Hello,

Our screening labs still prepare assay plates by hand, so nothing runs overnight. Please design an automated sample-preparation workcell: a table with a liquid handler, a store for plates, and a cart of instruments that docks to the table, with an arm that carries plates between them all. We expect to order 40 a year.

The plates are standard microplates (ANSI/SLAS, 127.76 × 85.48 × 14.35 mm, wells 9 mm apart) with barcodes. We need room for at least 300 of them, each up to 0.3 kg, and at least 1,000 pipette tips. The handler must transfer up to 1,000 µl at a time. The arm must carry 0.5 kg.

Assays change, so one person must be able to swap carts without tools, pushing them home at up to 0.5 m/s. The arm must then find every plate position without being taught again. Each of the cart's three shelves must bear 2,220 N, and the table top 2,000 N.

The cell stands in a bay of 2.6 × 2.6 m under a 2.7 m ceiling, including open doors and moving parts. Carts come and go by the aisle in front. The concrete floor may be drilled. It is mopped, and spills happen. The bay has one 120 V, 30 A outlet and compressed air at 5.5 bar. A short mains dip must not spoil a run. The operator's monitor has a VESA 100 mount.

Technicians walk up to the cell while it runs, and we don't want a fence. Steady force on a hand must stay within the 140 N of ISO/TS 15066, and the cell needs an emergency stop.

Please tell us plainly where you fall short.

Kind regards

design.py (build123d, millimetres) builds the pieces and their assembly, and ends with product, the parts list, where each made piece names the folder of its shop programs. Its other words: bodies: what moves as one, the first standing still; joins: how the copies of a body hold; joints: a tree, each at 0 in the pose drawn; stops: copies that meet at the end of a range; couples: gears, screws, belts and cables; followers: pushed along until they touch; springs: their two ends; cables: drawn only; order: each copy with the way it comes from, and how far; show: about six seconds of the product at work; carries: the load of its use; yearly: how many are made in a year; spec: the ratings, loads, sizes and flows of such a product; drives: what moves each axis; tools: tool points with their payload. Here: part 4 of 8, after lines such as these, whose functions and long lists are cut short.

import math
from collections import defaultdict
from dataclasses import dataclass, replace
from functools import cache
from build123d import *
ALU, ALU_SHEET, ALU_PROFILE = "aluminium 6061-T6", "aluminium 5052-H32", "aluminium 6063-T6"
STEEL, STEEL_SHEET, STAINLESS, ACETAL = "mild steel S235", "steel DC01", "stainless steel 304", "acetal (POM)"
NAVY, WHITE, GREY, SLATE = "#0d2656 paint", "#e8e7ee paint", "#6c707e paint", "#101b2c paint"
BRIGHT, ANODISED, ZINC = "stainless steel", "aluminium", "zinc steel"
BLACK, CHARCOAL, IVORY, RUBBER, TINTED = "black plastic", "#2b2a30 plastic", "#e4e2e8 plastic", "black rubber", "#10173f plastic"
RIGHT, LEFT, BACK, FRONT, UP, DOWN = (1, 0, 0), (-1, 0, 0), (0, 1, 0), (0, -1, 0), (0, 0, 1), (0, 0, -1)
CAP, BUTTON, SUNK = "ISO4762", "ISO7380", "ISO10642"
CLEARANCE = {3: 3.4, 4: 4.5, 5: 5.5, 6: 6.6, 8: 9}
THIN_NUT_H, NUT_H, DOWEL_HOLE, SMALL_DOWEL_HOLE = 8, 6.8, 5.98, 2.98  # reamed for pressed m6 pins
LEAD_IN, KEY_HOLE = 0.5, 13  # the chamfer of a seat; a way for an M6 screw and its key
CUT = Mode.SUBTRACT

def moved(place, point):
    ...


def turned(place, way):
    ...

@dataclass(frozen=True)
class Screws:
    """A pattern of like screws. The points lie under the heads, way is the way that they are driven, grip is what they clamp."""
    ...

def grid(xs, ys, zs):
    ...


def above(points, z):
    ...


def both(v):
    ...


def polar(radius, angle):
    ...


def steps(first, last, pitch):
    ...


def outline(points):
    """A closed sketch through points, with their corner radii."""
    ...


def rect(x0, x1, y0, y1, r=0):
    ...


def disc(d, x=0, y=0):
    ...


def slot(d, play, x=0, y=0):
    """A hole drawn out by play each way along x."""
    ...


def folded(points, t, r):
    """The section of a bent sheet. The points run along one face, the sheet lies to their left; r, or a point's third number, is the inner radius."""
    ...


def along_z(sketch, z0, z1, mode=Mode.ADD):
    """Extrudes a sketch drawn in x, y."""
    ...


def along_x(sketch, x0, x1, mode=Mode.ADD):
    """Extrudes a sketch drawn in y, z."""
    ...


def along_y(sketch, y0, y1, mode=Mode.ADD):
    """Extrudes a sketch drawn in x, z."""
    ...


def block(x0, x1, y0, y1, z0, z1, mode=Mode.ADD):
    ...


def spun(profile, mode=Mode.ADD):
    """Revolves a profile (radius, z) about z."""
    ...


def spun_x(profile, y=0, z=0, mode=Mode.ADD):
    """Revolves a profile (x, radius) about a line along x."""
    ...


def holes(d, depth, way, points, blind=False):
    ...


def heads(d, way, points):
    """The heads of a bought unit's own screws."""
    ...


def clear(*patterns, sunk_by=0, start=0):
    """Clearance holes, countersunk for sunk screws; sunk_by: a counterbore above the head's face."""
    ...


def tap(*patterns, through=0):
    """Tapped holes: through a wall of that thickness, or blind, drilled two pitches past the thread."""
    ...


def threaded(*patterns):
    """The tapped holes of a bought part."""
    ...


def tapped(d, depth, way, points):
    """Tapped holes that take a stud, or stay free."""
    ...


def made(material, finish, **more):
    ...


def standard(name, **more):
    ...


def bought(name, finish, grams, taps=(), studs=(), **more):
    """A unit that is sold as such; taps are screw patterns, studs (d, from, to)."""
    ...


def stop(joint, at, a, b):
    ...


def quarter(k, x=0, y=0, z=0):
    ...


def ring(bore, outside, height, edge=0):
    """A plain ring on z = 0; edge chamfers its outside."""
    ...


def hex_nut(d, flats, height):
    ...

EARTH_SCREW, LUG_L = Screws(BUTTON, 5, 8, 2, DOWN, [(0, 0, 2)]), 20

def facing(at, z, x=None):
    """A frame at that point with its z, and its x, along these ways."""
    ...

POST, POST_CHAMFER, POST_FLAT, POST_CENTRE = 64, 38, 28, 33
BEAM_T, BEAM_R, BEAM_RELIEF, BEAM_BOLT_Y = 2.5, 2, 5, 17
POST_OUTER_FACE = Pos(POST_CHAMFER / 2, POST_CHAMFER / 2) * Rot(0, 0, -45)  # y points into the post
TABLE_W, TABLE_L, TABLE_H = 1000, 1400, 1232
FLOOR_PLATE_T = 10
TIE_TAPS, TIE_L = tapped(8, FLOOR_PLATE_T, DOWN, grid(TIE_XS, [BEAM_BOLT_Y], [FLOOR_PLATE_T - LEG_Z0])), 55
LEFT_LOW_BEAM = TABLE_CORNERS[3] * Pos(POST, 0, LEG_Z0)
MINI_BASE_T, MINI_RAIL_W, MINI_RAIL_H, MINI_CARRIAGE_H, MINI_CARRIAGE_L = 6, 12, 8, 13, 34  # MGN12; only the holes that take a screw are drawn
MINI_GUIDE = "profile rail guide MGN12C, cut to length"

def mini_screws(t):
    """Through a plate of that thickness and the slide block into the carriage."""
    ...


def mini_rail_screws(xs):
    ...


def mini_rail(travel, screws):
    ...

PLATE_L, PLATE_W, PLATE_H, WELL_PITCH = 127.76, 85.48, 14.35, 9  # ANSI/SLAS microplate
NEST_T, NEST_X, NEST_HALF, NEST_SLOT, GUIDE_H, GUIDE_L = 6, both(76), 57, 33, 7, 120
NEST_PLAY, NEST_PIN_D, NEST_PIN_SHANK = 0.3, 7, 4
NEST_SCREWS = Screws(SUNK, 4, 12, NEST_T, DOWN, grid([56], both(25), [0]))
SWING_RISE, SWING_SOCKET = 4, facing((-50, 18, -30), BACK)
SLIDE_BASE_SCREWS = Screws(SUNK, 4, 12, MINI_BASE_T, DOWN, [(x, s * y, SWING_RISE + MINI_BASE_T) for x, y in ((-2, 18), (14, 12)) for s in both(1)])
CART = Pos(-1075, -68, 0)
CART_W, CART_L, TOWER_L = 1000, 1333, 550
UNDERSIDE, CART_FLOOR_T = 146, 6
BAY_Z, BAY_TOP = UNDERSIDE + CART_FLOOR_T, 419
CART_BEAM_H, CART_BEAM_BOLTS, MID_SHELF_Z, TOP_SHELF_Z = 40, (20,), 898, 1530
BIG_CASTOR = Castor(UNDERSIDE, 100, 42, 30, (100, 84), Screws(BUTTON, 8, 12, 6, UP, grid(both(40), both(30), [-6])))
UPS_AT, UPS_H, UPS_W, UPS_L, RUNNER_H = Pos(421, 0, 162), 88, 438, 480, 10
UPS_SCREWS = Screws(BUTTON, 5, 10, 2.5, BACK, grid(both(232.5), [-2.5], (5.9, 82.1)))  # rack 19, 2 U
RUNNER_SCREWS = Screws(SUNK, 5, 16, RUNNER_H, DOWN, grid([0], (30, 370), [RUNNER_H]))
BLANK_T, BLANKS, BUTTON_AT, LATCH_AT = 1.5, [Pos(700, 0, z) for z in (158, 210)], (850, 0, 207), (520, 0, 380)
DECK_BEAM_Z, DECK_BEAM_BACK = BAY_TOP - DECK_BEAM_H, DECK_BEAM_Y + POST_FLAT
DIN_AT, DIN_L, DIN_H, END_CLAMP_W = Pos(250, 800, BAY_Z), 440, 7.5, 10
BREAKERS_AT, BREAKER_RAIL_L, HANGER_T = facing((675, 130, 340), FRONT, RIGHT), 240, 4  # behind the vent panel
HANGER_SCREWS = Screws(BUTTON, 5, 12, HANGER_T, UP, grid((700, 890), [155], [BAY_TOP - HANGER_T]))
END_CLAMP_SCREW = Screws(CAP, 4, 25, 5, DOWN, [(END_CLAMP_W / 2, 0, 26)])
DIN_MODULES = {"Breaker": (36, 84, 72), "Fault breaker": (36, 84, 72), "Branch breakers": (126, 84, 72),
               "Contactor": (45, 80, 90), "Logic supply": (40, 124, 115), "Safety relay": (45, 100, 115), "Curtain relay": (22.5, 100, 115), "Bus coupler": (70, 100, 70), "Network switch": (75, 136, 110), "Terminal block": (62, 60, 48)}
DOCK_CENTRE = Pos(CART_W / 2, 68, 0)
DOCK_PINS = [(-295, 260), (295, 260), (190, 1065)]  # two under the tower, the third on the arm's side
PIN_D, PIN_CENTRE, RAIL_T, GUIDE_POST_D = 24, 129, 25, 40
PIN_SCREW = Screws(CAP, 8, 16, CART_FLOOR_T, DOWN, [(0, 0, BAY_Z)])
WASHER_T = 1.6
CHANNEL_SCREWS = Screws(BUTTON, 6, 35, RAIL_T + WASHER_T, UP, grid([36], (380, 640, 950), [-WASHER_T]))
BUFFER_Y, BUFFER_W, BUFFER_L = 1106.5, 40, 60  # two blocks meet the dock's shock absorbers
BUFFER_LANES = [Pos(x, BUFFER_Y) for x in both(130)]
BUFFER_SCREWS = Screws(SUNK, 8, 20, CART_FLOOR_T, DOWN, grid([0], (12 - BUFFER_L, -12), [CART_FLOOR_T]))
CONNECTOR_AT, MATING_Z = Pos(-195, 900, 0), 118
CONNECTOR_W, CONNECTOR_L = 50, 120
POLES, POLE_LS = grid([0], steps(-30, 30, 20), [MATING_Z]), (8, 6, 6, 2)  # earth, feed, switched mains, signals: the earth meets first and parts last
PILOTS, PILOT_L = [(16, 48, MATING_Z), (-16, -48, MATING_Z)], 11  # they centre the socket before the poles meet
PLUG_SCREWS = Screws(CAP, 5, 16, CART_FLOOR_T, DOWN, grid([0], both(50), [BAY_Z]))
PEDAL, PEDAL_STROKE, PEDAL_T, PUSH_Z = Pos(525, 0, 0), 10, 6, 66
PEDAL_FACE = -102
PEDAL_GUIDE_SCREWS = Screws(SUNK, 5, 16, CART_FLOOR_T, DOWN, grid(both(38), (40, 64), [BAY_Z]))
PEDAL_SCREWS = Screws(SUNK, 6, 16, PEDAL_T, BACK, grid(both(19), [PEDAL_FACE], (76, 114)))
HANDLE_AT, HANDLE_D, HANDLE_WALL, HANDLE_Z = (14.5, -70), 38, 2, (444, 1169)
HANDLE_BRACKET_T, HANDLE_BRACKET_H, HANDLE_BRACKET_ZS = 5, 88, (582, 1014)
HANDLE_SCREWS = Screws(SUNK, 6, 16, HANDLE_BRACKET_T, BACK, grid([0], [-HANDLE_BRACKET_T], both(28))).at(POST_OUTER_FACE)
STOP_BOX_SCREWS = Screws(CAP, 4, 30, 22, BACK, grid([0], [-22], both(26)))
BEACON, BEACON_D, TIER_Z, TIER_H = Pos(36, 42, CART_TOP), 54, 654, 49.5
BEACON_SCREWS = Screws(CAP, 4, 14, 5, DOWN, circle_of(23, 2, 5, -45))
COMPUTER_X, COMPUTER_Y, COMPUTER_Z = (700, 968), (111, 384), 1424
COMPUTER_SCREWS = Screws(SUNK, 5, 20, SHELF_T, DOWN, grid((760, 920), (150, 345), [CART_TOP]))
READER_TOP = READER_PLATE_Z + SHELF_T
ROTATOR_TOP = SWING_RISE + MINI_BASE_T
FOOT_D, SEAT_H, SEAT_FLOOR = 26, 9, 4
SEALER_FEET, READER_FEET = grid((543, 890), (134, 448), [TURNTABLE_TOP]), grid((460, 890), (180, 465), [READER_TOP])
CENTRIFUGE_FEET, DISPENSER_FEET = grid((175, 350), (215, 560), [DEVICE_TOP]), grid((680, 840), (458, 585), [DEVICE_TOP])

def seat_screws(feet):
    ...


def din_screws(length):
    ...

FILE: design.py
@made(ALU, ANODISED)
def make_rotator_plate():
    with BuildPart() as part:
        along_z(outline([(-26, -26, 12), (20, -26), (48, -34, 4), (68, -34, 4), (68, 34, 4), (48, 34, 4), (20, 26), (-26, 26, 12)]), SWING_RISE, ROTATOR_TOP)
        clear(SLIDE_BASE_SCREWS)
        tap(NEST_SCREWS.at(Pos(0, 0, ROTATOR_TOP + NEST_T)), through=MINI_BASE_T)
    return part.part


BIG_CASTOR_UNIT = "swivel castor 100, polyurethane on cast iron, 450 kg, plate 100 x 84"


@bought(BIG_CASTOR_UNIT, ZINC, 520)
def make_big_castor_plate():
    with BuildPart() as part:
        BIG_CASTOR.top()
    return part.part


@bought(BIG_CASTOR_UNIT, ZINC, 750)
def make_big_castor_fork():
    with BuildPart() as part:
        BIG_CASTOR.fork(0.05)
    return part.part


@bought(BIG_CASTOR_UNIT, CHARCOAL, 950)
def make_big_castor_wheel():
    return BIG_CASTOR.wheel()


def dock_pin(allowance=0):
    """allowance: what the lathe leaves on the ball and the shank for grinding."""
    r = PIN_D / 2 + allowance
    with BuildPart() as part:
        spun([(0, PIN_CENTRE - r), (r, PIN_CENTRE - r, r), (r, UNDERSIDE - 0.5 + allowance), (PIN_D / 2 - 0.5, UNDERSIDE), (0, UNDERSIDE)])
        split(bisect_by=Plane.XY.offset(PIN_CENTRE - PIN_D / 2 + 1))  # a flat on the tip, where the wheel runs out
        tap(PIN_SCREW)
    return part.part


@made("bearing steel 100Cr6", "blackened steel")
def make_dock_pin():
    return dock_pin()


@made(ACETAL, IVORY)
def make_channel_rail():
    wall = GUIDE_POST_D / 2 + 1
    with BuildPart() as part:
        along_z(outline([(wall, 340, 5), (wall + 30, 340, 5), (wall + 30, 990, 60), (wall + 75, 1190, 5), (wall + 45, 1190, 5), (wall, 990, 90)]), 0, RAIL_T)
        clear(CHANNEL_SCREWS)
    return part.part


@standard("ISO7089 M6")
def make_washer():
    return ring(6.4, 12, WASHER_T)


@made(STEEL, ZINC)
def make_buffer():
    with BuildPart() as part:
        block(*both(BUFFER_W / 2), -BUFFER_L, 0, -BUFFER_W, 0)
        tap(BUFFER_SCREWS)
    return part.part


def connector_plan():
    return rect(*both(CONNECTOR_W / 2), *both(CONNECTOR_L / 2), 5)


@bought("docking plug with two pilots, touch-proof: leading earth, 2 x 2 poles 30 A, 36 lagging signal ways, two of them bridged", CHARCOAL, 320, taps=[PLUG_SCREWS])
def make_dock_plug():
    with BuildPart() as part:
        along_z(connector_plan(), MATING_Z, UNDERSIDE)
        stand_on([(x, y, z - length) for (x, y, z), length in zip(POLES, POLE_LS)], 10, MATING_Z, 0.5)
        stand_on(above(PILOTS, MATING_Z - PILOT_L), 8, MATING_Z, 3)
        threaded(PLUG_SCREWS)
    return part.part


PEDAL_UNIT = "guided push rod unit, stroke 10, with return spring"
PEDAL_RODS, PEDAL_GUIDE_Y = both(22), (-4, 76)


@bought(PEDAL_UNIT, ANODISED, 800, taps=[PEDAL_GUIDE_SCREWS])
def make_pedal_guide():
    with BuildPart() as part:
        along_y(outline([(-76, UNDERSIDE), (-76, 138), (-48, 138), (-48, 102, 3), (48, 102, 3), (48, 138), (76, 138), (76, UNDERSIDE)]), *PEDAL_GUIDE_Y)
        holes(7, 20, BACK, grid((0, *both(38)), [PEDAL_GUIDE_Y[0]], [138]))  # the profile's screw channels and side grooves
        for x, _, z in grid((-48, 45), [0], (110, 124)):
            block(x, x + 3, *PEDAL_GUIDE_Y, z, z + 5, CUT)
        holes(12.06, 80, BACK, grid(PEDAL_RODS, [PEDAL_GUIDE_Y[0]], [120]))
        threaded(PEDAL_GUIDE_SCREWS)
    return part.part


@bought(PEDAL_UNIT, BRIGHT, 760, taps=[PEDAL_SCREWS])
def make_pedal_rods():
    back, (near, far) = PEDAL_FACE + PEDAL_T, PEDAL_GUIDE_Y
    with BuildPart() as part:
        along_y(rect(-34, 34, 56, 132, 4), back, back + 16)
        for x in PEDAL_RODS:
            along_y(disc(16, x, 120), back + 16, near - PEDAL_STROKE)
            along_y(disc(12, x, 120), near - PEDAL_STROKE, far)
            along_y(disc(16, x, 120), far, far + 6)
        along_y(disc(14, 0, PUSH_Z), back + 16, 0)
        threaded(PEDAL_SCREWS)
    return part.part


@made(ALU, ANODISED)
def make_pedal_plate():
    with BuildPart() as part:
        along_y(rect(-90, 90, 19, 144, 4), PEDAL_FACE, PEDAL_FACE + PEDAL_T)
        clear(PEDAL_SCREWS)
    return part.part


@made(ALU, ANODISED)
def make_supply_runner():
    with BuildPart() as part:
        block(-15, 15, 0, 400, 0, RUNNER_H)
        clear(RUNNER_SCREWS)
    return part.part

@bought("uninterruptible supply 120 V 30 A, rack 19, 2 U", "#565c6c plastic", 29000)
def make_backup_supply():
    with BuildPart() as part:
        block(*both(UPS_W / 2), 0, UPS_L, 0, UPS_H)
        along_y(rect(*both(482.6 / 2), 0, UPS_H, 2), -2.5, 0)
        along_y(rect(*both(UPS_W / 2), 0, UPS_H, 3), -40, -2.5)
        block(-209, 109, -40, -38.5, 8, 80, CUT)  # the louvres lie in a frame
        for z in steps(12, 72, 10):
            block(-205, 105, -40, -36, z, z + 4, CUT)
        block(125, 135, -40, -36, 10, 78, CUT)
        block(145, 205, -40, -39, 10, 78, CUT)
        block(148, 198, -39, -38, 13, 17, CUT)  # status lamps
        holes(CLEARANCE[5], UPS_SCREWS.grip, BACK, [(x, y, z) for x, y, _ in UPS_SCREWS.points[::2] for z in (25, 44, 63)])
        clear(UPS_SCREWS)
    return part.part


@made(ALU_SHEET, WHITE)
def make_blanking_plate():
    with BuildPart() as part:
        along_y(rect(0, 102, 0, 50, 2), -BLANK_T, 0)
    return part.part


@bought("reset button 24 V, M16", BRIGHT, 35, studs=[(16, (0, 0, 0), (0, 0, -28))])
def make_reset_button():
    with BuildPart() as part:
        spun([(0, -28), (8, -28), (8, 0), (16, 0), (16, 8, 3.2), (0, 8)])
    return part.part


LATCH, LATCH_L, CAM_T, CAM_SQUARE = "cam latch M16 with knob and detent, grip 32", DECK_BEAM_BACK, 3, 7
CAM_SCREW = Screws(BUTTON, 4, 8, 0, UP, [(0, 0, -LATCH_L - CAM_T)])


@bought(LATCH, BRIGHT, 25, studs=[(16, (0, 0, 0), (0, 0, 0.1 - LATCH_L))])
def make_panel_latch():
    with BuildPart() as part:
        spun([(5.53, 0.1 - LATCH_L), (8, 0.1 - LATCH_L), (8, 0), (11, 0), (11, 2), (5.53, 2)])
    return part.part


@bought(LATCH, BRIGHT, 30, taps=[CAM_SCREW])
def make_latch_knob():
    with BuildPart() as part:
        spun([(0, -LATCH_L), (5.5, -LATCH_L), (5.5, 2), (11, 2), (11, 12, 4.8), (0, 12)])
        block(*both(CAM_SQUARE / 2 - 0.5), *both(CAM_SQUARE / 2), -LATCH_L - CAM_T, -LATCH_L)
        threaded(CAM_SCREW)
    return part.part


@bought("latch cam, straight, 28 long", ZINC, 12)
def make_latch_cam():  # it turns up behind the deck beam
    with BuildPart() as part:
        along_z(rect(-8, 28, -8, 8, 5) - rect(*both(CAM_SQUARE / 2 - 0.47), *both(CAM_SQUARE / 2 + 0.03)), -LATCH_L - CAM_T, -LATCH_L)
    return part.part


def din_rail(length):  # EN 60715
    with BuildPart() as part:
        along_x(folded([(-17.5, DIN_H - 1), (-13.5, DIN_H - 1), (-13.5, 0), (13.5, 0), (13.5, DIN_H - 1), (17.5, DIN_H - 1)], 1, 0.5), 0, length)
        clear(din_screws(length))
    return part.part


@bought("top-hat rail 35 x 7.5", ZINC, 145)
def make_din_rail():
    return din_rail(DIN_L)


@bought("top-hat rail 35 x 7.5, 240 long", ZINC, 80)
def make_breaker_rail():
    return din_rail(BREAKER_RAIL_L)


@made(STEEL, ZINC)
def make_breaker_hanger():
    x, y, z = BREAKERS_AT.position
    with BuildPart() as part:
        along_x(folded([(y + 40, BAY_TOP), (y, BAY_TOP), (y, z - 20)], HANGER_T, HANGER_T), x, x + BREAKER_RAIL_L)
        clear(HANGER_SCREWS)
        tap(din_screws(BREAKER_RAIL_L).at(BREAKERS_AT), through=HANGER_T)
    return part.part


def din_foot(width, depth):
    along_x(rect(*both(depth / 2), 3, DIN_H) - rect(-17.6, 17.6, DIN_H - 1.1, DIN_H) - rect(-14.5, 14.5, 0, DIN_H), 0, width)


def din_module(name, toggles=False):
    """A housing on the rail, with a row of terminals on each shoulder."""
    width, depth, height = DIN_MODULES[name]
    half, shoulder = depth / 2, 0.7 * height
    with BuildPart() as part:
        along_x(outline([(-half, DIN_H), (half, DIN_H), (half, shoulder), (half - 14, shoulder), (half - 14, height, 2), (14 - half, height, 2), (14 - half, shoulder), (-half, shoulder)]), 0, width)
        din_foot(width, depth)
        holes(4.5, 6, DOWN, grid(steps(6, width - 5, 10), both(half - 7), [shoulder]))
        for x in steps(3, width - 15, 18) * toggles:
            block(x, x + 12, 0, 8, height, height + 7)
    return part.part


@bought("rail end clamp", GREY.replace("paint", "plastic"), 14, taps=[END_CLAMP_SCREW])
def make_end_clamp():
    with BuildPart() as part:
        block(0, END_CLAMP_W, -23, 23, DIN_H, 21)
        din_foot(END_CLAMP_W, 46)
        threaded(END_CLAMP_SCREW)
    return part.part


@bought("main switch and circuit breaker, two poles, 30 A", IVORY, 220)
def make_breaker():
    return din_module("Breaker", toggles=True)


@bought("ground-fault circuit breaker, two poles, 30 A, 30 mA", IVORY, 240)
def make_fault_breaker():
    return din_module("Fault breaker", toggles=True)


@bought("bank of circuit breakers, one of 16 A and six of 10 A, with comb, neutral and earth bars", IVORY, 900)
def make_branch_breakers():
    return din_module("Branch breakers", toggles=True)


@bought("safety contactor 25 A, coil 24 V 4 W", CHARCOAL, 420)
def make_contactor():
    return din_module("Contactor")


@bought("rail power supply 24 V 6.25 A", ANODISED, 600)
def make_logic_supply():
    return din_module("Logic supply")


@bought("safety relay 24 V for stop category 1, six two-channel inputs, one output at once and three after 0.5 s, 6 A", "#f2c200 plastic", 350)
def make_safety_relay():
    return din_module("Safety relay")


@bought("safety relay 24 V for a light curtain, one output at once and one after 0.15 s, 6 A", "#f2c200 plastic", 190)
def make_curtain_relay():
    return din_module("Curtain relay")


@bought("Ethernet to CAN coupler 24 V, 8 inputs, 8 outputs 0.5 A", IVORY, 260)
def make_bus_coupler():
    return din_module("Bus coupler")


@bought("Ethernet switch 24 V, 16 ports", CHARCOAL, 800)
def make_network_switch():
    return din_module("Network switch")


@bought("terminal block 32 A, 10 ways with earth", IVORY, 130)
def make_terminal_block():
    return din_module("Terminal block")


@made(STAINLESS, BRIGHT)
def make_handle_tube():
    with BuildPart() as part:
        along_z(disc(HANDLE_D) - disc(HANDLE_D - 2 * HANDLE_WALL), *HANDLE_Z)
    return part.part


@made(STAINLESS, BRIGHT)
def make_handle_bracket():
    bend, tube = Vector(moved(POST_OUTER_FACE, (20, 0, 0))), Vector(HANDLE_AT)
    reach = (tube - bend).normalized()
    aim = tube + Vector(-reach.Y, reach.X) * (HANDLE_BRACKET_T / 2)
    end = aim - (aim - bend).normalized() * (HANDLE_D / 2)
    with BuildPart() as part:
        along_z(folded([tuple(end)[:2], tuple(bend)[:2], moved(POST_OUTER_FACE, (-24, 0, 0))[:2]], HANDLE_BRACKET_T, 6.5), *both(HANDLE_BRACKET_H / 2))
        clear(HANDLE_SCREWS)
    return part.part


@made(STAINLESS, BRIGHT)
def make_handle_cap():
    r, plug = HANDLE_D / 2, HANDLE_D / 2 - HANDLE_WALL - 0.15
    with BuildPart() as part:
        spun([(0, -3), (r - 1, -3), (r, -2), (r, 0), (plug, 0), (plug, 9.5), (plug - 0.5, 10), (0, 10)])
    return part.part


STOP_UNIT = "emergency stop box 24 V, two break contacts"


@bought(STOP_UNIT, "#e9a800 plastic", 90)
def make_stop_box():
    with BuildPart() as part:
        along_y(rect(-21, 21, -41, 41, 5), -28, 0)
        along_z(disc(13, 0, -14), -56, -41)
        clear(STOP_BOX_SCREWS, sunk_by=6)
    return part.part


@bought(STOP_UNIT, "#e2380f plastic", 12)
def make_stop_button():
    with BuildPart() as part:
        spun([(0, 0), (10, 0), (10, 9), (17, 11), (17, 19, 4), (0, 21)])
    return part.part


BEACON_UNIT = "stack light 24 V 8 W, four tiers, on a pole"


@bought(BEACON_UNIT, BLACK, 520)
def make_beacon_pole():
    with BuildPart() as part:
        spun([(0, 0), (30, 0), (30, 5), (18, 5), (18, 34), (12.5, 38), (12.5, 565), (23, 567), (23, 588), (20, 590), (20, 626), (BEACON_D / 2, 632), (BEACON_D / 2, TIER_Z), (0, TIER_Z)])
        for k in range(4):
            along_z(Rot(0, 0, 45 * k) * rect(-24, 24, -1.5, 1.5), 592, 630)  # ribs
        clear(BEACON_SCREWS)
    return part.part


def tier(height):
    r = BEACON_D / 2
    with BuildPart() as part:
        spun([(0, 0), (r, 0), (r, height - 4), (r - 1, height - 3), (r - 1, height), (0, height)])
    return part.part


@bought(BEACON_UNIT, "#2f9be8 plastic", 45)
def make_blue_lamp():
    return tier(TIER_H)


@bought(BEACON_UNIT, "#168a2a plastic", 45)
def make_green_lamp():
    return tier(TIER_H)


@bought(BEACON_UNIT, "#b08a1e plastic", 45)
def make_amber_lamp():
    return tier(TIER_H)


@bought(BEACON_UNIT, "#a01818 plastic", 45)
def make_red_lamp():
    return tier(TIER_H)


@bought(BEACON_UNIT, BLACK, 12)
def make_beacon_cap():
    return tier(12)


# ================================================================ Instruments and console, all bought

SEALER_X, SEALER_Y, SEALER_Z = (498, 938), (88, 490), (1600, 1974)
ROLL = Pos(283, 387, 1944) * Rot(0, 0, -26)  # x runs along its spindle
SEALER = "roll heat sealer 120 V 700 W"


def stand_on(points, d, top, chamfer):
    """Round studs from these points up to a face."""
    for x, y, z in points:
        revolve(Pos(x, y, 0) * (Plane.XZ * outline([(0, z), (d / 2 - chamfer, z), (d / 2, z + chamfer), (d / 2, top), (0, top)])), Axis((x, y, 0), UP))


def stand_in_cups(feet, top):
    stand_on(seat_screws(feet).points, FOOT_D, top, 1)


@bought(SEALER, WHITE, 27000)
def make_sealer():
    (x0, x1), (y0, y1), (z0, z1) = SEALER_X, SEALER_Y, SEALER_Z
    with BuildPart() as part:
        along_y(rect(x0, x1, z0, z1, 4), y0, y1)
        lid_seam = outline([(333, z1), (y1, 1772), (y1, 1782), (341, z1)])
        for x in (x0, x1 - 2):
            along_x(lid_seam, x, x + 2, CUT)
        block(x0, x1, 333, 341, z1 - 2, z1, CUT)
        for x in (x0, x1 - 1):
            block(x, x + 1, y0, y1, z0 + 18, z0 + 20, CUT)  # the hood's seam
        stand_in_cups(SEALER_FEET, z0)
        along_y(rect(x0 + 10, x1 - 10, 1710, z1 - 5) - rect(x0 + 13, x1 - 13, 1713, z1 - 7), y0, y0 + 2, CUT)  # the rear cover's seam
        holes(8, 1.5, BACK, grid((x0 + 6, x1 - 6), [y0], (1635, 1685, 1735, 1840, 1940)) + grid([718], [y0], (1699, 1960)))
        along_y(disc(32, 692, 1754) - disc(24, 692, 1754) + disc(9, 692, 1754), y0, y0 + 2, CUT)
        along_y(rect(x0 + 27, x1 - 27, z0 - 10, z0 + 5, 4), y0, y0 + 20, CUT)  # the rear panel stands clear between the side covers
        heads(5, FRONT, grid((749, 787, 799, 825), [y0], [1655]))  # the data sockets' jack screws
        for x, w, z, h in ((768, 26, 1655, 10), (812, 16, 1655, 9), (852, 14, 1635, 24), (887, 26, 1636, 34)):  # serial, USB, switch, mains
            along_y(rect(x - w / 2, x + w / 2, z - h / 2, z + h / 2, 3), y0, y0 + 8, CUT)
        along_y(outline([(866, 1616), (887, 1606), (908, 1616), (908, 1656), (887, 1666), (866, 1656)]) - rect(872, 902, 1617, 1655, 3), y0 - 3, y0)
        heads(5, FRONT, grid([887], [y0 - 3], (1612, 1660)))
        block(640, 800, y1 - 150, y1, 1640, 1710, CUT)  # the plate shuttle's door
        revolve(ROLL * outline([(0, 0), (0, 34), (15, 34), (15, 18), (270, 18), (270, 0)]), Axis.X.located(ROLL))
    return part.part


@bought(SEALER, CHARCOAL, 25)
def make_fan_guard():
    with BuildPart() as part:
        along_y(rect(-31, 31, -31, 31, 4), -14, 0)
        along_y(disc(56) - disc(48) - rect(-3, 3, -30, 30) - rect(-30, 30, -3, 3), -14, -10, CUT)
        along_y(Rot(0, 0, 45) * (rect(-15, 15, -15, 15) - rect(-11, 11, -11, 11)), -14, -10, CUT)
    return part.part


@bought(SEALER, IVORY, 1700)
def make_film_roll():
    with BuildPart() as part:
        spun_x([(-78, 0), (-78, 120, 4), (0, 120, 4), (0, 44), (-5, 44), (-5, 38), (0, 38), (0, 0)])
    return part.part


@bought("industrial computer 24 V 60 W", "#8a909c paint", 4800, taps=[COMPUTER_SCREWS])
def make_computer():
    x = COMPUTER_X[1]
    with BuildPart() as part:
        block(*COMPUTER_X, *COMPUTER_Y, COMPUTER_Z, TOP_SHELF_Z)
        for y, z in [(y, z) for y in (135, 170, 205) for z in (1440, 1470)]:
            along_x(rect(y - 11, y + 11, z - 5, z + 5, 2), x - 4, x, CUT)
        for y in (292, 315, 338, 361):
            along_x(rect(y - 6, y + 6, 1436, 1456), x - 10, x, CUT)
        along_x(rect(250, 368, 1472, 1500, 2), x - 3, x, CUT)
        threaded(COMPUTER_SCREWS)
    return part.part


@bought("microplate reader 120 V 250 W", WHITE, 28000)
def make_plate_reader():
    with BuildPart() as part:
        along_y(rect(400, 925, READER_TOP + 10, 1210, 8), 145, 540)
        stand_in_cups(READER_FEET, READER_TOP + 10)
        for z in (1070, 1125):
            along_x(rect(203, 275, z, z + 42, 3), 923, 925, CUT)
            along_x(rect(212, 232, z + 10, z + 32, 3), 915, 925, CUT)
            along_x(disc(22, 254, z + 21), 915, 925, CUT)
        heads(7, LEFT, grid([925], (195, 283), (1074, 1170)))
        block(590, 740, 400, 540, 988, 1023, CUT)  # plate drawer
    return part.part


CONTROLLER_H = 55


@bought("instrument controller 120 V 100 W", "#aeb4c2 paint", 4200)
def make_controller():
    with BuildPart() as part:
        along_y(rect(0, 240, 0, CONTROLLER_H - 3, 2), 0, 410)
        block(10, 230, 10, 400, CONTROLLER_H - 3, CONTROLLER_H)
        for x0, x1 in ((14, 46), (80, 112), (148, 230)):
            along_y(rect(x0, x1, 10, 42, 5), 0, 2, CUT)
            for x in steps(x0 + 3, x1 - 5, 6):
                block(x, x + 3, 2, 6, 14, 38, CUT)
    return part.part


CENTRIFUGE, CENTRIFUGE_X, CENTRIFUGE_Y, WAIST_Z = "microplate centrifuge 120 V 400 W", (118, 403), (153, 620), 575
PORTHOLE, LOADER_STAGE = rect(245, 555, WAIST_Z, 835, 0), (320, 860, 646)
LOADER_SCREWS = Screws(CAP, 6, 16, 6, FRONT, grid((260, 320), [CENTRIFUGE_Y[1] + 6], [LOADER_STAGE[2] + 72]))


@bought(CENTRIFUGE, "#a9a8b2 paint", 14000)
def make_centrifuge_base():
    with BuildPart() as part:
        along_z(rect(CENTRIFUGE_X[0] + 4, CENTRIFUGE_X[1] - 4, CENTRIFUGE_Y[0] + 4, CENTRIFUGE_Y[1] - 4, 66), 462, WAIST_Z)
        stand_in_cups(CENTRIFUGE_FEET, 462)
        for x in CENTRIFUGE_X:
            block(x - 5, x + 5, 224, 226, 462, WAIST_Z, CUT)  # the end cover's seam
    return part.part


@bought(CENTRIFUGE, "#1450b4 paint", 11000, taps=[LOADER_SCREWS])
def make_centrifuge_hood():
    with BuildPart() as part:
        along_z(rect(*CENTRIFUGE_X, *CENTRIFUGE_Y, 70), WAIST_Z, 850)
        along_x(PORTHOLE, CENTRIFUGE_X[1] - 5, CENTRIFUGE_X[1], CUT)
        heads(7, BACK, grid((195, 260, 325), [CENTRIFUGE_Y[0]], [WAIST_Z + 9]))
        threaded(LOADER_SCREWS)
    return part.part


@bought(CENTRIFUGE, TINTED, 450)
def make_centrifuge_window():
    x = CENTRIFUGE_X[1]
    with BuildPart() as part:
        along_x(PORTHOLE, x - 5, x)
        along_x(disc(240, 400, 706) - disc(228, 400, 706), x - 2, x, CUT)
    return part.part


@bought("plate loader for the microplate centrifuge, fed by it", CHARCOAL, 4000)
def make_centrifuge_loader():  # takes a plate from its stage, where the arm leaves it, in through the hood's door
    (x, y, z), back = LOADER_STAGE, CENTRIFUGE_Y[1]
    with BuildPart() as part:
        along_x(outline([(back, WAIST_Z + 5), (y + 60, WAIST_Z + 5, 8), (y + 60, z - 6, 4), (y - 125, z - 6), (y - 125, z + 60, 12), (back, z + 60)]), x - 75, x + 68)
        block(x - 75, x + 15, back, back + LOADER_SCREWS.grip, z + 60, z + 84)
        clear(LOADER_SCREWS)
        block(x - 68, x + 68, y - 30, y + 30, z - 6, z + 3)
        along_y(outline([(x - PLATE_L / 2 - NEST_PLAY, z), (x + PLATE_L / 2 + NEST_PLAY, z), (x + 67, z + 3), (x - 67, z + 3)]), y - 30, y + 30, CUT)
    return part.part


@bought(CENTRIFUGE, BLACK, 50)
def make_centrifuge_plug():
    with BuildPart() as part:
        along_y(rect(204, 240, 500, 528, 5), 105, CENTRIFUGE_Y[0] + 4)
        along_y(disc(12, 222, 514), 85, 105)
        along_y(rect(188, 204, 512, 540, 4), 112, CENTRIFUGE_Y[0] + 4)  # the data plug, with its sleeve
        along_y(disc(9, 196, 526), 55, 112)
    return part.part


DISPENSER = "reagent dispenser 120 V 100 W"


@bought(DISPENSER, "#9aa2b4 paint", 6500)
def make_dispenser_case():
    with BuildPart() as part:
        along_z(rect(660, 860, 438, 640, 8), 465, 600)
        for z in (474, 590):  # the seams of tray and cover
            along_z(rect(655, 865, 433, 645) - rect(661, 859, 439, 639, 7), z, z + 1.5, CUT)
        stand_in_cups(DISPENSER_FEET, 465)
    return part.part


@bought(DISPENSER, CHARCOAL, 900)
def make_dispenser_pump():
    with BuildPart() as part:
        block(670, 850, 448, 630, 600, 612)
        block(670, 770, 448, 520, 612, 680)
        along_y(disc(56, 720, 690), 455, 505)
        for y in steps(463.5, 496.5, 11):  # tube fittings
            along_x(disc(9, y, 696), 740, 772)
        along_x(rect(560, 620, 612, 650, 6), 780, 850)
    return part.part


# The console's origin lies on the floor, on the axis of the right handle.
CONSOLE = Pos(CART_W - HANDLE_AT[0], HANDLE_AT[1], 0)
CLAMP_FRAME, CLAMP_ZS, CLAMP_H = Rot(0, 0, 45), (920, 1064), 45
CLAMP_SCREWS = Screws(CAP, 6, 40, 28, LEFT, grid([27], both(25), [CLAMP_H / 2]))
MONITOR = Pos(-160, -98, 1360) * Rot(-5, 0, 0)
MONITOR_BACK, TRAY_TOP = 45, 990
VESA_SCREWS = Screws(BUTTON, 4, 10, 4, FRONT, grid(both(50), [MONITOR_BACK + 4], both(50)))  # VESA 100
MOUSE_AT = Pos(-66, -86, 1003)


@bought("console arm with keyboard tray, mouse holder and two tube clamps", CHARCOAL, 6200, taps=[CLAMP_SCREWS.at(CLAMP_FRAME * Pos(0, 0, z)) for z in CLAMP_ZS])
def make_console_arm():
    with BuildPart() as part:
        revolve(CLAMP_FRAME * Pos(-47, 0) * (Plane.XZ * outline([(0, 897), (23, 897, 20), (23, 992), (21, 992), (21, 994), (23, 994), (23, 1090, 6), (0, 1090)])), Axis(moved(CLAMP_FRAME, (-47, 0, 0)), UP))  # pivot
        extrude(CLAMP_FRAME * (Plane.YZ.offset(-36) * outline([(-34, 893, 33), (34, 893, 33), (34, CLAMP_ZS[1] + CLAMP_H, 10), (-34, CLAMP_ZS[1] + CLAMP_H, 10)])), 14, dir=turned(CLAMP_FRAME, RIGHT))  # its back plate
        for z in CLAMP_ZS:
            along_z(CLAMP_FRAME * (outline([(-1, -32), (-1, 32), (-28, 32, 8), (-50, 18), (-50, -18), (-28, -32, 8)]) - disc(HANDLE_D)), z, z + CLAMP_H)
            threaded(CLAMP_SCREWS.at(CLAMP_FRAME * Pos(0, 0, z)))
        along_z(outline([(-38, -14), (-200, -60, 15), (-200, -135, 15), (-130, -135, 15), (-28, -52)]), 945, TRAY_TOP)
        along_x(outline([(-122, TRAY_TOP), (-88, TRAY_TOP), (-32, 1195), (-66, 1195)]), -222, -100)  # column
        for x in (-222, -101.5):  # the seam of its front cover
            along_x(outline([(-112, TRAY_TOP), (-108, TRAY_TOP), (-52, 1195), (-56, 1195)]), x, x + 1.5, CUT)
        extrude(facing((-161, -122, TRAY_TOP), (0, TRAY_TOP - 1195, 56), RIGHT) * rect(-34, 34, 62, 80, 2), -1, mode=CUT)  # the badge's recess
        along_x(outline([(-146, TRAY_TOP), (-146, 1014, 4), (-120, 1030), (-114, 1030), (-114, TRAY_TOP)]), -226, -96)  # the tray's hinge
        block(-200, -150, -146, -122, 1012, 1030, CUT)
        along_z(disc(40, -122, -30), 1040, 1144)  # the column's pivot
        along_x(outline([(-62, 1195), (-32, 1195), (-16, 1390), (-47, 1390), (-52, 1330), (-48, 1290)]), -190, -130)
        add(MONITOR * Solid.make_box(120, 4, 120, Plane((-60, MONITOR_BACK, -60))))
        clear(VESA_SCREWS.at(MONITOR))
        along_z(rect(-335, -110, -52, -20, 8), 1095, 1140)  # cable tray
        along_z(rect(-448, -8, -361, -130, 14), TRAY_TOP - 12, TRAY_TOP)
        block(-11, -8, -342, -150, TRAY_TOP - 8, TRAY_TOP - 4, CUT)  # the slide-out mouse pad's slot
        along_z(rect(-335, -183, -402, -300, 12), TRAY_TOP - 28, TRAY_TOP - 12)  # grip
        along_z(rect(-320, -198, -392, -368, 8), TRAY_TOP - 28, TRAY_TOP - 12, CUT)
        for x0, x1, top in ((-112, -24, 1072), (-322, -215, 1060)):  # holders for mouse and reader
            along_z(rect(x0, x1, -112, -62, 12), TRAY_TOP, top)
            along_z(rect(x0 + 12, x1 - 8, -108, -66, 9), MOUSE_AT.position.Z, top, CUT)
    return part.part


@bought("half clamp for tube 38", CHARCOAL, 140)
def make_clamp_cap():
    with BuildPart() as part:
        along_z(outline([(1, -32), (33, -32, 4), (44, 0, 30), (33, 32, 4), (1, 32)]) - disc(HANDLE_D), 0, CLAMP_H)
        clear(CLAMP_SCREWS, sunk_by=14)
    return part.part


MONITOR_UNIT, SCREEN = "monitor 24 inch, USB-C 20 V 25 W, VESA 100", rect(-263, 263, -149, 149)


@bought(MONITOR_UNIT, "#4a4a50 plastic", 3200, taps=[VESA_SCREWS])
def make_monitor():
    with BuildPart() as part:
        along_y(rect(-277.5, 277.5, -169, 169, 4), 0, 20)
        along_y(rect(-190, 190, -100, 110, 25), 20, MONITOR_BACK)
        along_y(rect(-280, 280, -172, 172) - rect(-276.5, 276.5, -168, 168, 3), 12, 13.5, CUT)  # between bezel and back
        along_y(SCREEN, 0, 5, CUT)
        along_y(slot(4, 62, -200, 163), 0, 3, CUT)  # vent
        threaded(VESA_SCREWS)
    return part.part


@bought(MONITOR_UNIT, "#838388 plastic", 800)
def make_monitor_screen():
    with BuildPart() as part:
        along_y(SCREEN, 2, 5)
    return part.part


@bought("wireless keyboard", CHARCOAL, 700)
def make_keyboard():
    columns = steps(12, 280, 19) + steps(305, 343, 19) + steps(370, 408, 19)
    with BuildPart() as part:
        along_z(rect(0, 435, 0, 160, 6), 0, 16)
        add([Solid.make_wedge(17, 8, 17, 2, 2, 15, 15, Plane((x, y + 17, 16), RIGHT, FRONT)) for x in columns for y in (*steps(16, 92, 19), 122)])
    return part.part


@bought("wireless mouse", BLACK, 90)
def make_mouse():
    with BuildPart() as part:
        along_y(rect(-30, 30, 0, 105, 27), -18, 16)
        fillet(part.faces().sort_by(Axis.Y)[0].edges(), 14)
    return part.part


# ================================================================ Dock
# Its origin lies on the floor, on the cart's centre line. As drawn the plate has just reached the cart's pins.

DOCK = CART * DOCK_CENTRE
DOCK_HALF, DOCK_Y, LIFT_Y, LIFT_Z, LIFT_T, DOCK_RANGE = 330, (205, 1176), (215, 1110), 80, 20, (-16, 8)
WAIST_HALF, WAIST_Y = 300, (360, 420)  # behind the front posts the dock narrows, so that the cart's rear castors can turn round beside it
LIFT_TOP = LIFT_Z + LIFT_T
AIR_SPRINGS, LIFT_POSTS = [(-205, 280), (205, 280), (165, 1030)], [(-295, 325), (295, 325), (270, 1065)]  # one of each beside every vee
GUIDE_POSTS = [(0, y) for y in (380, 645, 910)]
LIFT_POST_D, BUSH_D, COLLAR_T, VEE_TOP = 20, 24, 8, 122
LIFT_PLAY, SPIGOT_L, SOCKET_MOUNT_D = 1, 5, 14  # the plate rises loose on its posts, and may tilt; the collars' spigots centre it at the top
VEE_APEX = PIN_CENTRE - PIN_D / 2 * math.sqrt(2)
VEES = [Pos(x, y) * Rot(0, 0, angle) for (x, y), angle in zip(DOCK_PINS, (30, -45, 80))]  # each groove points to the middle
VEE_SCREWS = Screws(CAP, 6, 25, 15, DOWN, grid([0], both(19), [LIFT_TOP + 15]))
UP_FROM_FLOOR = Screws(SUNK, 8, 20, FLOOR_PLATE_T, UP, [(0, 0, 0)])
SLEEVE_SCREWS = Screws(SUNK, 6, 16, FLOOR_PLATE_T, UP, grid(both(60), [0], [0]))
PISTON_SCREWS = Screws(SUNK, 6, 30, LIFT_T, DOWN, grid(both(30), [0], [LIFT_TOP]))
GUIDE_POST_SCREW = Screws(SUNK, 8, 35, LIFT_T, UP, [(0, 0, LIFT_Z)])
COLLAR_SCREW = Screws(SUNK, 8, 30, COLLAR_T + SPIGOT_L, DOWN, [(0, 0, LIFT_TOP + DOCK_RANGE[1] + COLLAR_T)])
SOCKET_SCREWS = Screws(CAP, 5, 30, LIFT_T + 2, UP, grid([0], both(50), [LIFT_Z - 2]))
VALVE_AT = DOCK_CENTRE.inverse() * PEDAL
VALVE_FACE, VALVE_BACK, STEM_GAP, STEM_STROKE, STEM_COLLAR = 14, 270, 3, 10, (40, 44)  # the pedal pushes the stem in by 7
VALVE_SCREWS = Screws(SUNK, 6, 20, FLOOR_PLATE_T, UP, grid([0], (215, 255), [0]))
VALVE_GUARD_SCREWS = Screws(CAP, 4, 25, 16, BACK, grid(both(20), [VALVE_FACE - 16], [PUSH_Z + 2]))
THROTTLE_AT = Pos(0, 1145)  # set to 51 Nl/min, it lets the loaded plate rise at 10 mm/s
THROTTLE_SCREWS = Screws(SUNK, 6, 20, FLOOR_PLATE_T, UP, grid(both(17), [0], [0]))
ANCHORS = [(-285, 365), (285, 365), (-70, 975), (270, 1130)]  # for the building's M10 floor anchors; one stands beside each post, which the air springs pull up
DOCK_EARTH = quarter(-1, -75, 1085, FLOOR_PLATE_T)
DOCK_TIE = TIE_TAPS.at(DOCK.inverse() * LEFT_LOW_BEAM)
# End stop, with y from a buffer's face. The two absorbers take a full cart at 0.75 m/s, and bottom before the pedal's rod has closed its gap to the valve.
ABSORBER_D, ABSORBER_L, ABSORBER_Z, ABSORBER_STROKE, END_OVERRUN, ABSORBER_NUT_H = 27, 99, 123, 25, 1.5, 6
ABSORBER_ROD_D, ABSORBER_PISTON = 8, (40, 46)
STOP_PILLAR_Y, STOP_PILLAR_TOP = (15.5, 65.5), 140
STOP_PILLAR_SCREWS = replace(UP_FROM_FLOOR, length=30, points=grid(both(10.5), (STOP_PILLAR_Y[0] + 11, STOP_PILLAR_Y[1] - 11), [0]))
# Socket cover, drawn about the socket that it shuts: the plug of the incoming cart pushes it back by its lip, and a spring draws it on again.
LID_T, LID_PLAY, LID_LIP_TOP, LID_OVERRUN = 3, 2.5, UNDERSIDE - 3, 5
LID_FRONT, LID_RAIL_X, LID_SPRING_X, LID_SPRING_Z = -CONNECTOR_L / 2 - 4, -48, -72, LIFT_TOP + 8.3
LID_TRAVEL = CONNECTOR_L / 2 - LID_FRONT
LID_OPEN, LID_RAIL = CONNECTOR_AT * Pos(0, LID_TRAVEL), quarter(1, LID_RAIL_X, 0, LIFT_TOP)
LID_RAIL_SCREWS = mini_rail_screws((0, 50, 100))
LID_FOOT_SCREWS = replace(mini_screws(0), length=12, grip=8.5, points=above(mini_screws(0).points, MINI_CARRIAGE_H + 8.5)).at(LID_RAIL)
LID_STOP = moved(LID_OPEN * LID_RAIL, (MINI_CARRIAGE_L / 2 + LID_OVERRUN + 3, 10, 0))
LID_SPRING_WIRE, LID_SPRING_D, LID_SPRING_COILS, LID_SPRING_FREE, LID_SPRING_L = 0.8, 9, 120, 112, 284  # 2.6 N shut, 9.3 N open
SPRING_POST_D, SPRING_POST_THREAD = 5, tapped(4, 10, DOWN, [(0, 0, 0)])
SPRING_POST = LID_OPEN * Pos(LID_SPRING_X, -LID_SPRING_L - SPRING_POST_D, LIFT_TOP)
# The mains come in on a plate at the table's rear left leg; z stands on it, y is the height.
MAINS_PLATE_X, MAINS_PLATE_Y, MAINS_PLATE_T, MAINS_UNIT_Z = 42, (1185, TABLE_L - POST), 4, 24
MAINS_PLATE = facing((MAINS_PLATE_X, MAINS_PLATE_Y[0] + 60, 0), RIGHT, BACK)
MAINS_UNITS = {"Service inlet": (535, 70, 70), "Fault interrupter": (410, 70, 120), "Dock contactor": (255, 110, 130)}  # height of its middle, width, length
MAINS_UNIT_SCREWS = Screws(BUTTON, 5, 12, MAINS_PLATE_T, UP, grid(both(25), [0], [-MAINS_PLATE_T]))
MAINS_PLATE_SCREWS = Screws(CAP, 6, 16, MAINS_PLATE_T, BACK, grid([BEAM_BOLT_Y], [MAINS_PLATE_Y[1] - MAINS_PLATE_T], (200, 400, 550)))


def waist(side, inset=0):
    """One edge of the dock, where it narrows, anticlockwise."""
    return [(side * (half - inset), y, 30) for half, y in zip((DOCK_HALF, WAIST_HALF), WAIST_Y)][::side]


@made(STEEL, SLATE)
def make_dock_base():
    x, y, _ = DOCK_TIE.points[0]
    (near, far), valve = DOCK_Y, VALVE_AT.position.X
    nose = [(valve - 30, near, 15), (valve - 30, 130, 10), (valve + 30, 130, 10), (valve + 30, near, 15)]
    tail = [(WAIST_HALF, y - 30, 20), (x + 20, y - 30, 10), (x + 20, y + 30, 10), (WAIST_HALF - 70, y + 30, 30), (WAIST_HALF - 70, far, 20)]
    with BuildPart() as part:
        along_z(outline([(-WAIST_HALF, far, 15), *waist(-1), (-DOCK_HALF, near, 100), *nose, (DOCK_HALF, near, 100), *waist(1), *tail]), 0, FLOOR_PLATE_T)
        for side in both(1):
            along_z(rect(*sorted((side * 60, side * 250)), 460, 930, 30), 0, FLOOR_PLATE_T, CUT)
        clear(*(UP_FROM_FLOOR.at(Pos(p)) for p in LIFT_POSTS), *(SLEEVE_SCREWS.at(Pos(p)) for p in AIR_SPRINGS), *(STOP_PILLAR_SCREWS.at(lane) for lane in BUFFER_LANES))
        clear(VALVE_SCREWS.at(VALVE_AT), THROTTLE_SCREWS.at(THROTTLE_AT))
        holes(11, FLOOR_PLATE_T, UP, above(ANCHORS, 0))
        tap(replace(DOCK_TIE, points=DOCK_TIE.points[:1]), EARTH_SCREW.at(DOCK_EARTH), through=FLOOR_PLATE_T)
    return part.part

@made(ALU, SLATE)
def make_lift_plate():
    (near, far), inset = LIFT_Y, 5
    with BuildPart() as part:
        along_z(outline([(inset - WAIST_HALF, far, 15), *waist(-1, inset), (inset - DOCK_HALF, near, 15), (DOCK_HALF - inset, near, 15), *waist(1, inset), (WAIST_HALF - inset, far, 15)]), LIFT_Z, LIFT_TOP)
        along_z(CONNECTOR_AT * rect(-14, 14, -36, 36, 6), LIFT_Z, LIFT_TOP, CUT)
        holes(BUSH_D, LIFT_T, DOWN, above(LIFT_POSTS, LIFT_TOP))
        holes(30, LIFT_T, DOWN, [(x, y, LIFT_TOP) for x, y in ANCHORS if y < far])  # for the socket wrench
        clear(*(PISTON_SCREWS.at(Pos(p)) for p in AIR_SPRINGS), *(GUIDE_POST_SCREW.at(Pos(p)) for p in GUIDE_POSTS))
        holes(SOCKET_MOUNT_D, LIFT_T, DOWN, above(SOCKET_SCREWS.at(CONNECTOR_AT).points, LIFT_TOP))
        tap(*(VEE_SCREWS.at(v) for v in VEES), through=LIFT_T)
        tap(LID_RAIL_SCREWS.at(CONNECTOR_AT * LID_RAIL), SPRING_POST_THREAD.at(SPRING_POST))
        holes(DOWEL_HOLE, 8, DOWN, [LID_STOP], blind=True)
    return part.part


@made("steel C45", BRIGHT)
def make_lift_post():
    r, shoulder, top = (LIFT_POST_D - LIFT_PLAY) / 2, LIFT_Z + DOCK_RANGE[0], LIFT_TOP + DOCK_RANGE[1] - SPIGOT_L
    with BuildPart() as part:
        spun([(0, FLOOR_PLATE_T), (15.5, FLOOR_PLATE_T), (16, FLOOR_PLATE_T + 0.5), (16, shoulder), (r, shoulder), (r, top - 1), (r - 1, top), (0, top)])
        tap(UP_FROM_FLOOR, COLLAR_SCREW)
    return part.part


@bought("sintered bronze bush 20 x 24 x 20", "bronze", 19)
def make_lift_bush():
    a, b = LIFT_POST_D / 2, BUSH_D / 2 + 0.02  # r7
    with BuildPart() as part:
        spun([(a, 0), (b - LEAD_IN, 0), (b, LEAD_IN), (b, LIFT_T), (a + LEAD_IN, LIFT_T), (a, LIFT_T - LEAD_IN)])
    return part.part


@made(STEEL, ZINC)
def make_lift_collar():
    r, face = LIFT_POST_D / 2 - 0.04, LIFT_TOP + DOCK_RANGE[1]
    with BuildPart() as part:
        spun([(0, face - SPIGOT_L), (r - LIFT_PLAY / 2, face - SPIGOT_L), (r, face - SPIGOT_L / 2), (r, face), (18, face), (18, face + COLLAR_T - 1), (17, face + COLLAR_T), (0, face + COLLAR_T)])
        clear(COLLAR_SCREW)
    return part.part


@made(STAINLESS, BRIGHT)
def make_guide_stud():
    r = GUIDE_POST_D / 2
    with BuildPart() as part:
        spun([(0, LIFT_TOP), (r - 0.5, LIFT_TOP), (r, LIFT_TOP + 0.5), (r, UNDERSIDE - 5), (r - 3, UNDERSIDE - 2), (0, UNDERSIDE - 2)])
        tap(GUIDE_POST_SCREW)
    return part.part


@bought("hardened V locator 90 degrees, 50 x 30 x 22", "blackened steel", 210)
def make_vee_block():
    mouth = VEE_TOP - VEE_APEX
    with BuildPart() as part:
        along_x(outline([(-26, LIFT_TOP), (26, LIFT_TOP), (26, VEE_TOP), (mouth, VEE_TOP), (0, VEE_APEX), (-mouth, VEE_TOP), (-26, VEE_TOP)]), -15, 15)
        clear(VEE_SCREWS, sunk_by=7)
    return part.part


AIR_SPRING = "rolling-lobe air spring actuator 140, 8 bar, 6 kN at 5.5 bar"


@bought(AIR_SPRING, RUBBER, 900, taps=[SLEEVE_SCREWS])
def make_air_sleeve():
    with BuildPart() as part:
        spun([(0, FLOOR_PLATE_T), (70, FLOOR_PLATE_T), (70, 60, 9), (50.1, 60, 9), (50.1, 16), (0, 16)])
        threaded(SLEEVE_SCREWS)
    return part.part


@bought(AIR_SPRING, ANODISED, 600, taps=[PISTON_SCREWS])
def make_air_piston():
    with BuildPart() as part:
        spun([(0, 34), (50, 34, 6), (50, LIFT_Z), (0, LIFT_Z)])
        threaded(PISTON_SCREWS)
    return part.part


@bought("docking socket, touch-proof and drained: earth, 2 x 2 poles 30 A, 36 signal ways", CHARCOAL, 240, taps=[SOCKET_SCREWS])
def make_dock_socket():
    with BuildPart() as part:
        along_z(connector_plan(), LIFT_TOP, MATING_Z)
        for (x, y, z), length in zip(POLES, POLE_LS):
            depth = max(length + 1, 5)
            holes(10.4, depth, DOWN, [(x, y, z)])
            block(x, CONNECTOR_W / 2, y - 1.5, y + 1.5, z - depth, z - depth + 2, CUT)  # drain
        holes(8.2, PILOT_L + 1, DOWN, PILOTS)
        threaded(SOCKET_SCREWS)
    return part.part


@made("PA12", BLACK)
def make_socket_cover():
    """A hood, open at the front. Shut, its back wall lies against the socket."""
    inside, back, hem, top = CONNECTOR_W / 2 + LID_PLAY, CONNECTOR_L / 2, LIFT_TOP + 2, LID_FOOT_SCREWS.points[0][2]
    with BuildPart() as part:
        along_z(rect(*both(inside + LID_T), LID_FRONT, back + LID_T, 1), hem, top)
        block(*both(inside), LID_FRONT, back, hem, top - LID_T, CUT)
        along_x(outline([(LID_FRONT, top), (LID_FRONT + 12, top), (LID_FRONT + 4, top + 8), (LID_FRONT + 4, LID_LIP_TOP), (LID_FRONT + 2, LID_LIP_TOP), (LID_FRONT, LID_LIP_TOP - 2)]), -18, 18)
        along_z(rect(LID_SPRING_X - 6, -inside - 1, -15, 15, 1), LIFT_TOP + MINI_CARRIAGE_H, top)
        along_z(disc(SPRING_POST_D, LID_SPRING_X), hem + 1.5, LIFT_TOP + MINI_CARRIAGE_H)  # a headed peg for the spring's hook
        along_z(disc(SPRING_POST_D + 2, LID_SPRING_X), hem, hem + 1.5)
        clear(LID_FOOT_SCREWS)
    return part.part


@bought(MINI_GUIDE, BRIGHT, 105)
def make_cover_rail():
    return mini_rail(LID_TRAVEL + LID_OVERRUN, LID_RAIL_SCREWS)


@made(STAINLESS, BRIGHT)
def make_cover_spring():
    return ring(LID_SPRING_D - 2 * LID_SPRING_WIRE, LID_SPRING_D, LID_SPRING_L)


@bought("spring anchor post M4, stainless, neck 5", BRIGHT, 4, studs=[(4, (0, 0, 0), (0, 0, -8))])
def make_spring_post():
    r = SPRING_POST_D / 2
    with BuildPart() as part:
        spun([(0, -8), (1.5, -8), (2, -7.5), (2, 0), (r, 0), (r, 14), (r + 1, 14), (r + 1, 16), (0, 16)])
        along_z(outline([polar(4.6, 60 * k) for k in range(6)]), 0, 3)
    return part.part


@made(ALU, ANODISED)
def make_stop_pillar():
    near, far = STOP_PILLAR_Y
    with BuildPart() as part:
        block(*both(BUFFER_W / 2), near, far, FLOOR_PLATE_T, STOP_PILLAR_TOP)
        holes(ABSORBER_D + 0.5, far - near, BACK, [(0, near, ABSORBER_Z)])
        tap(STOP_PILLAR_SCREWS)
    return part.part


ABSORBER = "hydraulic shock absorber M27 x 1.5, stroke 25, 147 J, with positive stop and return spring"


def absorber_thread(male, start, end):
    return [{"male": male, "d": ABSORBER_D, "pitch": 1.5, "from": (0, 0, start), "to": (0, 0, end)}]


@bought(ABSORBER, "blackened steel", 320, threads=absorber_thread(True, END_OVERRUN, END_OVERRUN + ABSORBER_L))
def make_absorber_body():
    r, gland, end, (low, high) = ABSORBER_D / 2, ABSORBER_ROD_D / 2 + 0.03, END_OVERRUN + ABSORBER_L, ABSORBER_PISTON
    out, home = low + END_OVERRUN - ABSORBER_STROKE, high + END_OVERRUN
    with BuildPart() as part:
        spun([(gland, END_OVERRUN), (r - 1, END_OVERRUN), (r, END_OVERRUN + 1), (r, end - 1), (r - 1, end), (0, end), (0, home), (6.03, home), (6.03, out), (gland, out)])
    return part.part


@bought(ABSORBER, BRIGHT, 30)
def make_absorber_rod():
    r, (low, high) = ABSORBER_ROD_D / 2, ABSORBER_PISTON
    with BuildPart() as part:
        spun([(0, 0), (r, 0), (r, low), (6, low), (6, high), (0, high)])
    return part.part


@bought("thin nut M27 x 1.5, 32 across flats", ZINC, 15, threads=absorber_thread(False, 0, ABSORBER_NUT_H))
def make_absorber_nut():
    return hex_nut(ABSORBER_D, 32, ABSORBER_NUT_H)


@bought("flanged rubber bush 14 x 20 with steel sleeve", RUBBER, 6, material="rubber")
def make_socket_mount():  # two let the socket float by 2 each way
    r = SOCKET_MOUNT_D / 2 + 0.1
    with BuildPart() as part:
        spun([(2.6, 0), (10, 0), (10, 2), (r, 2), (r, SOCKET_SCREWS.grip), (2.6, SOCKET_SCREWS.grip)])
    return part.part


VALVE = "push-push air valve 3/2, G1/4, three outlets, exhaust throttle, pressure switch, sprung stem that switches at 4 of 10"


@made(ALU, ANODISED)
def make_valve_guard():
    """Its cheeks keep a foot off the stem; the pedal's rod comes in between them, and rises with the cart."""
    with BuildPart() as part:
        along_y(outline([(-28, 50, 3), (28, 50, 3), (28, 90, 3), (12, 90), (12, 55), (-12, 55), (-12, 90), (-28, 90, 3)]), VALVE_FACE - 26, VALVE_FACE)
        clear(VALVE_GUARD_SCREWS, sunk_by=10)
    return part.part


@bought(VALVE, "#5c6678 paint", 1000, taps=[VALVE_SCREWS, VALVE_GUARD_SCREWS])
def make_dock_valve():
    with BuildPart() as part:
        along_x(outline([(VALVE_FACE, 54), (170, 54), (200, FLOOR_PLATE_T), (VALVE_BACK, FLOOR_PLATE_T), (VALVE_BACK, 60), (196, 60), (196, 82), (VALVE_FACE, 82)]), -28, 28)
        for x in (-28, 25):
            block(x, x + 3, VALVE_FACE, 170, 64, 72, CUT)
        along_y(disc(20.1, 0, PUSH_Z + 2), VALVE_FACE, STEM_COLLAR[0], CUT)
        along_y(disc(24.1, 0, PUSH_Z + 2), STEM_COLLAR[0], STEM_COLLAR[1] + STEM_STROKE, CUT)
        threaded(VALVE_SCREWS, VALVE_GUARD_SCREWS)
    return part.part


@bought(VALVE, BRIGHT, 100)
def make_valve_stem():
    with BuildPart() as part:
        along_y(disc(20, 0, PUSH_Z + 2), STEM_GAP, STEM_COLLAR[0])
        along_y(disc(24, 0, PUSH_Z + 2), *STEM_COLLAR)
    return part.part


@bought("needle throttle G1/4 with lock nut, check valve and air coupling, 0 to 200 Nl/min", ANODISED, 220, taps=[THROTTLE_SCREWS])
def make_supply_throttle():
    with BuildPart() as part:
        along_y(rect(-25, 25, FLOOR_PLATE_T, 48, 3), -20, 20)
        along_y(disc(14, 0, 35) - disc(7, 0, 35), 20, 42)
        spun([(0, 48), (8, 48), (8, 53), (3, 53), (3, 60), (9, 60), (9, 70, 2), (0, 70)])
        threaded(THROTTLE_SCREWS)
    return part.part


def mains_unit_at(name):
    return MAINS_PLATE * Pos(0, MAINS_UNITS[name][0])


@made(ALU_SHEET, ANODISED)
def make_mains_plate():
    edge, leg = MAINS_PLATE_Y
    with BuildPart() as part:
        along_z(folded([(MAINS_PLATE_X, edge), (MAINS_PLATE_X, leg), (3, leg)], MAINS_PLATE_T, 1.5 * MAINS_PLATE_T), 180, 575)
        clear(MAINS_PLATE_SCREWS, *(MAINS_UNIT_SCREWS.at(mains_unit_at(name)) for name in MAINS_UNITS))
    return part.part


def mains_box(name, depth):
    _, width, length = MAINS_UNITS[name]
    along_z(rect(*both(width / 2), *both(length / 2), 5), 0, depth)
    heads(6, UP, grid(both(width / 2 - 7), both(length / 2 - 7), [depth]))
    threaded(MAINS_UNIT_SCREWS)


@bought("service inlet in a box, NEMA L5-30, 120 V 30 A", CHARCOAL, 260, taps=[MAINS_UNIT_SCREWS])
def make_service_inlet():
    with BuildPart() as part:
        mains_box("Service inlet", 55)
        along_z(disc(50), 30, 55, CUT)
    return part.part


@bought("ground-fault interrupter, sealed, two poles, 120 V 30 A, 30 mA", CHARCOAL, 450, taps=[MAINS_UNIT_SCREWS])
def make_fault_interrupter():
    with BuildPart() as part:
        mains_box("Fault interrupter", 50)
        for x in both(14):  # test and reset
            along_z(disc(14, x), 50, 53)
    return part.part


@bought("contactor in a sealed box, two poles 40 A, with its own 24 V supply for the coil's loop", CHARCOAL, 1100, taps=[MAINS_UNIT_SCREWS])
def make_dock_contactor():
    with BuildPart() as part:
        mains_box("Dock contactor", 62)
    return part.part


def fit_end_stop(dock, name, lane):
    axis, (near, far) = lane * facing((0, 0, ABSORBER_Z), BACK, RIGHT), STOP_PILLAR_Y
    dock.put("Stop pillar", lane)
    dock.screw(STOP_PILLAR_SCREWS, place=lane)
    absorber = dock.aside(name + " unit", axis)
    body, rod = absorber.put_unit(["Absorber body", "Absorber rod"], bodies=[None, name])
    absorber.put("Absorber nut", Pos(0, 0, near - ABSORBER_NUT_H), DOWN)
    dock.take(absorber, FRONT, ABSORBER_L)
    dock.put("Absorber nut", axis * Pos(0, 0, far), BACK)
    span = [END_OVERRUN - ABSORBER_STROKE, END_OVERRUN]
    absorber.joint(name, "slide", "table", (0, 0, 10), UP, span)
    for limit in span:
        stop(name, limit, rod, body)
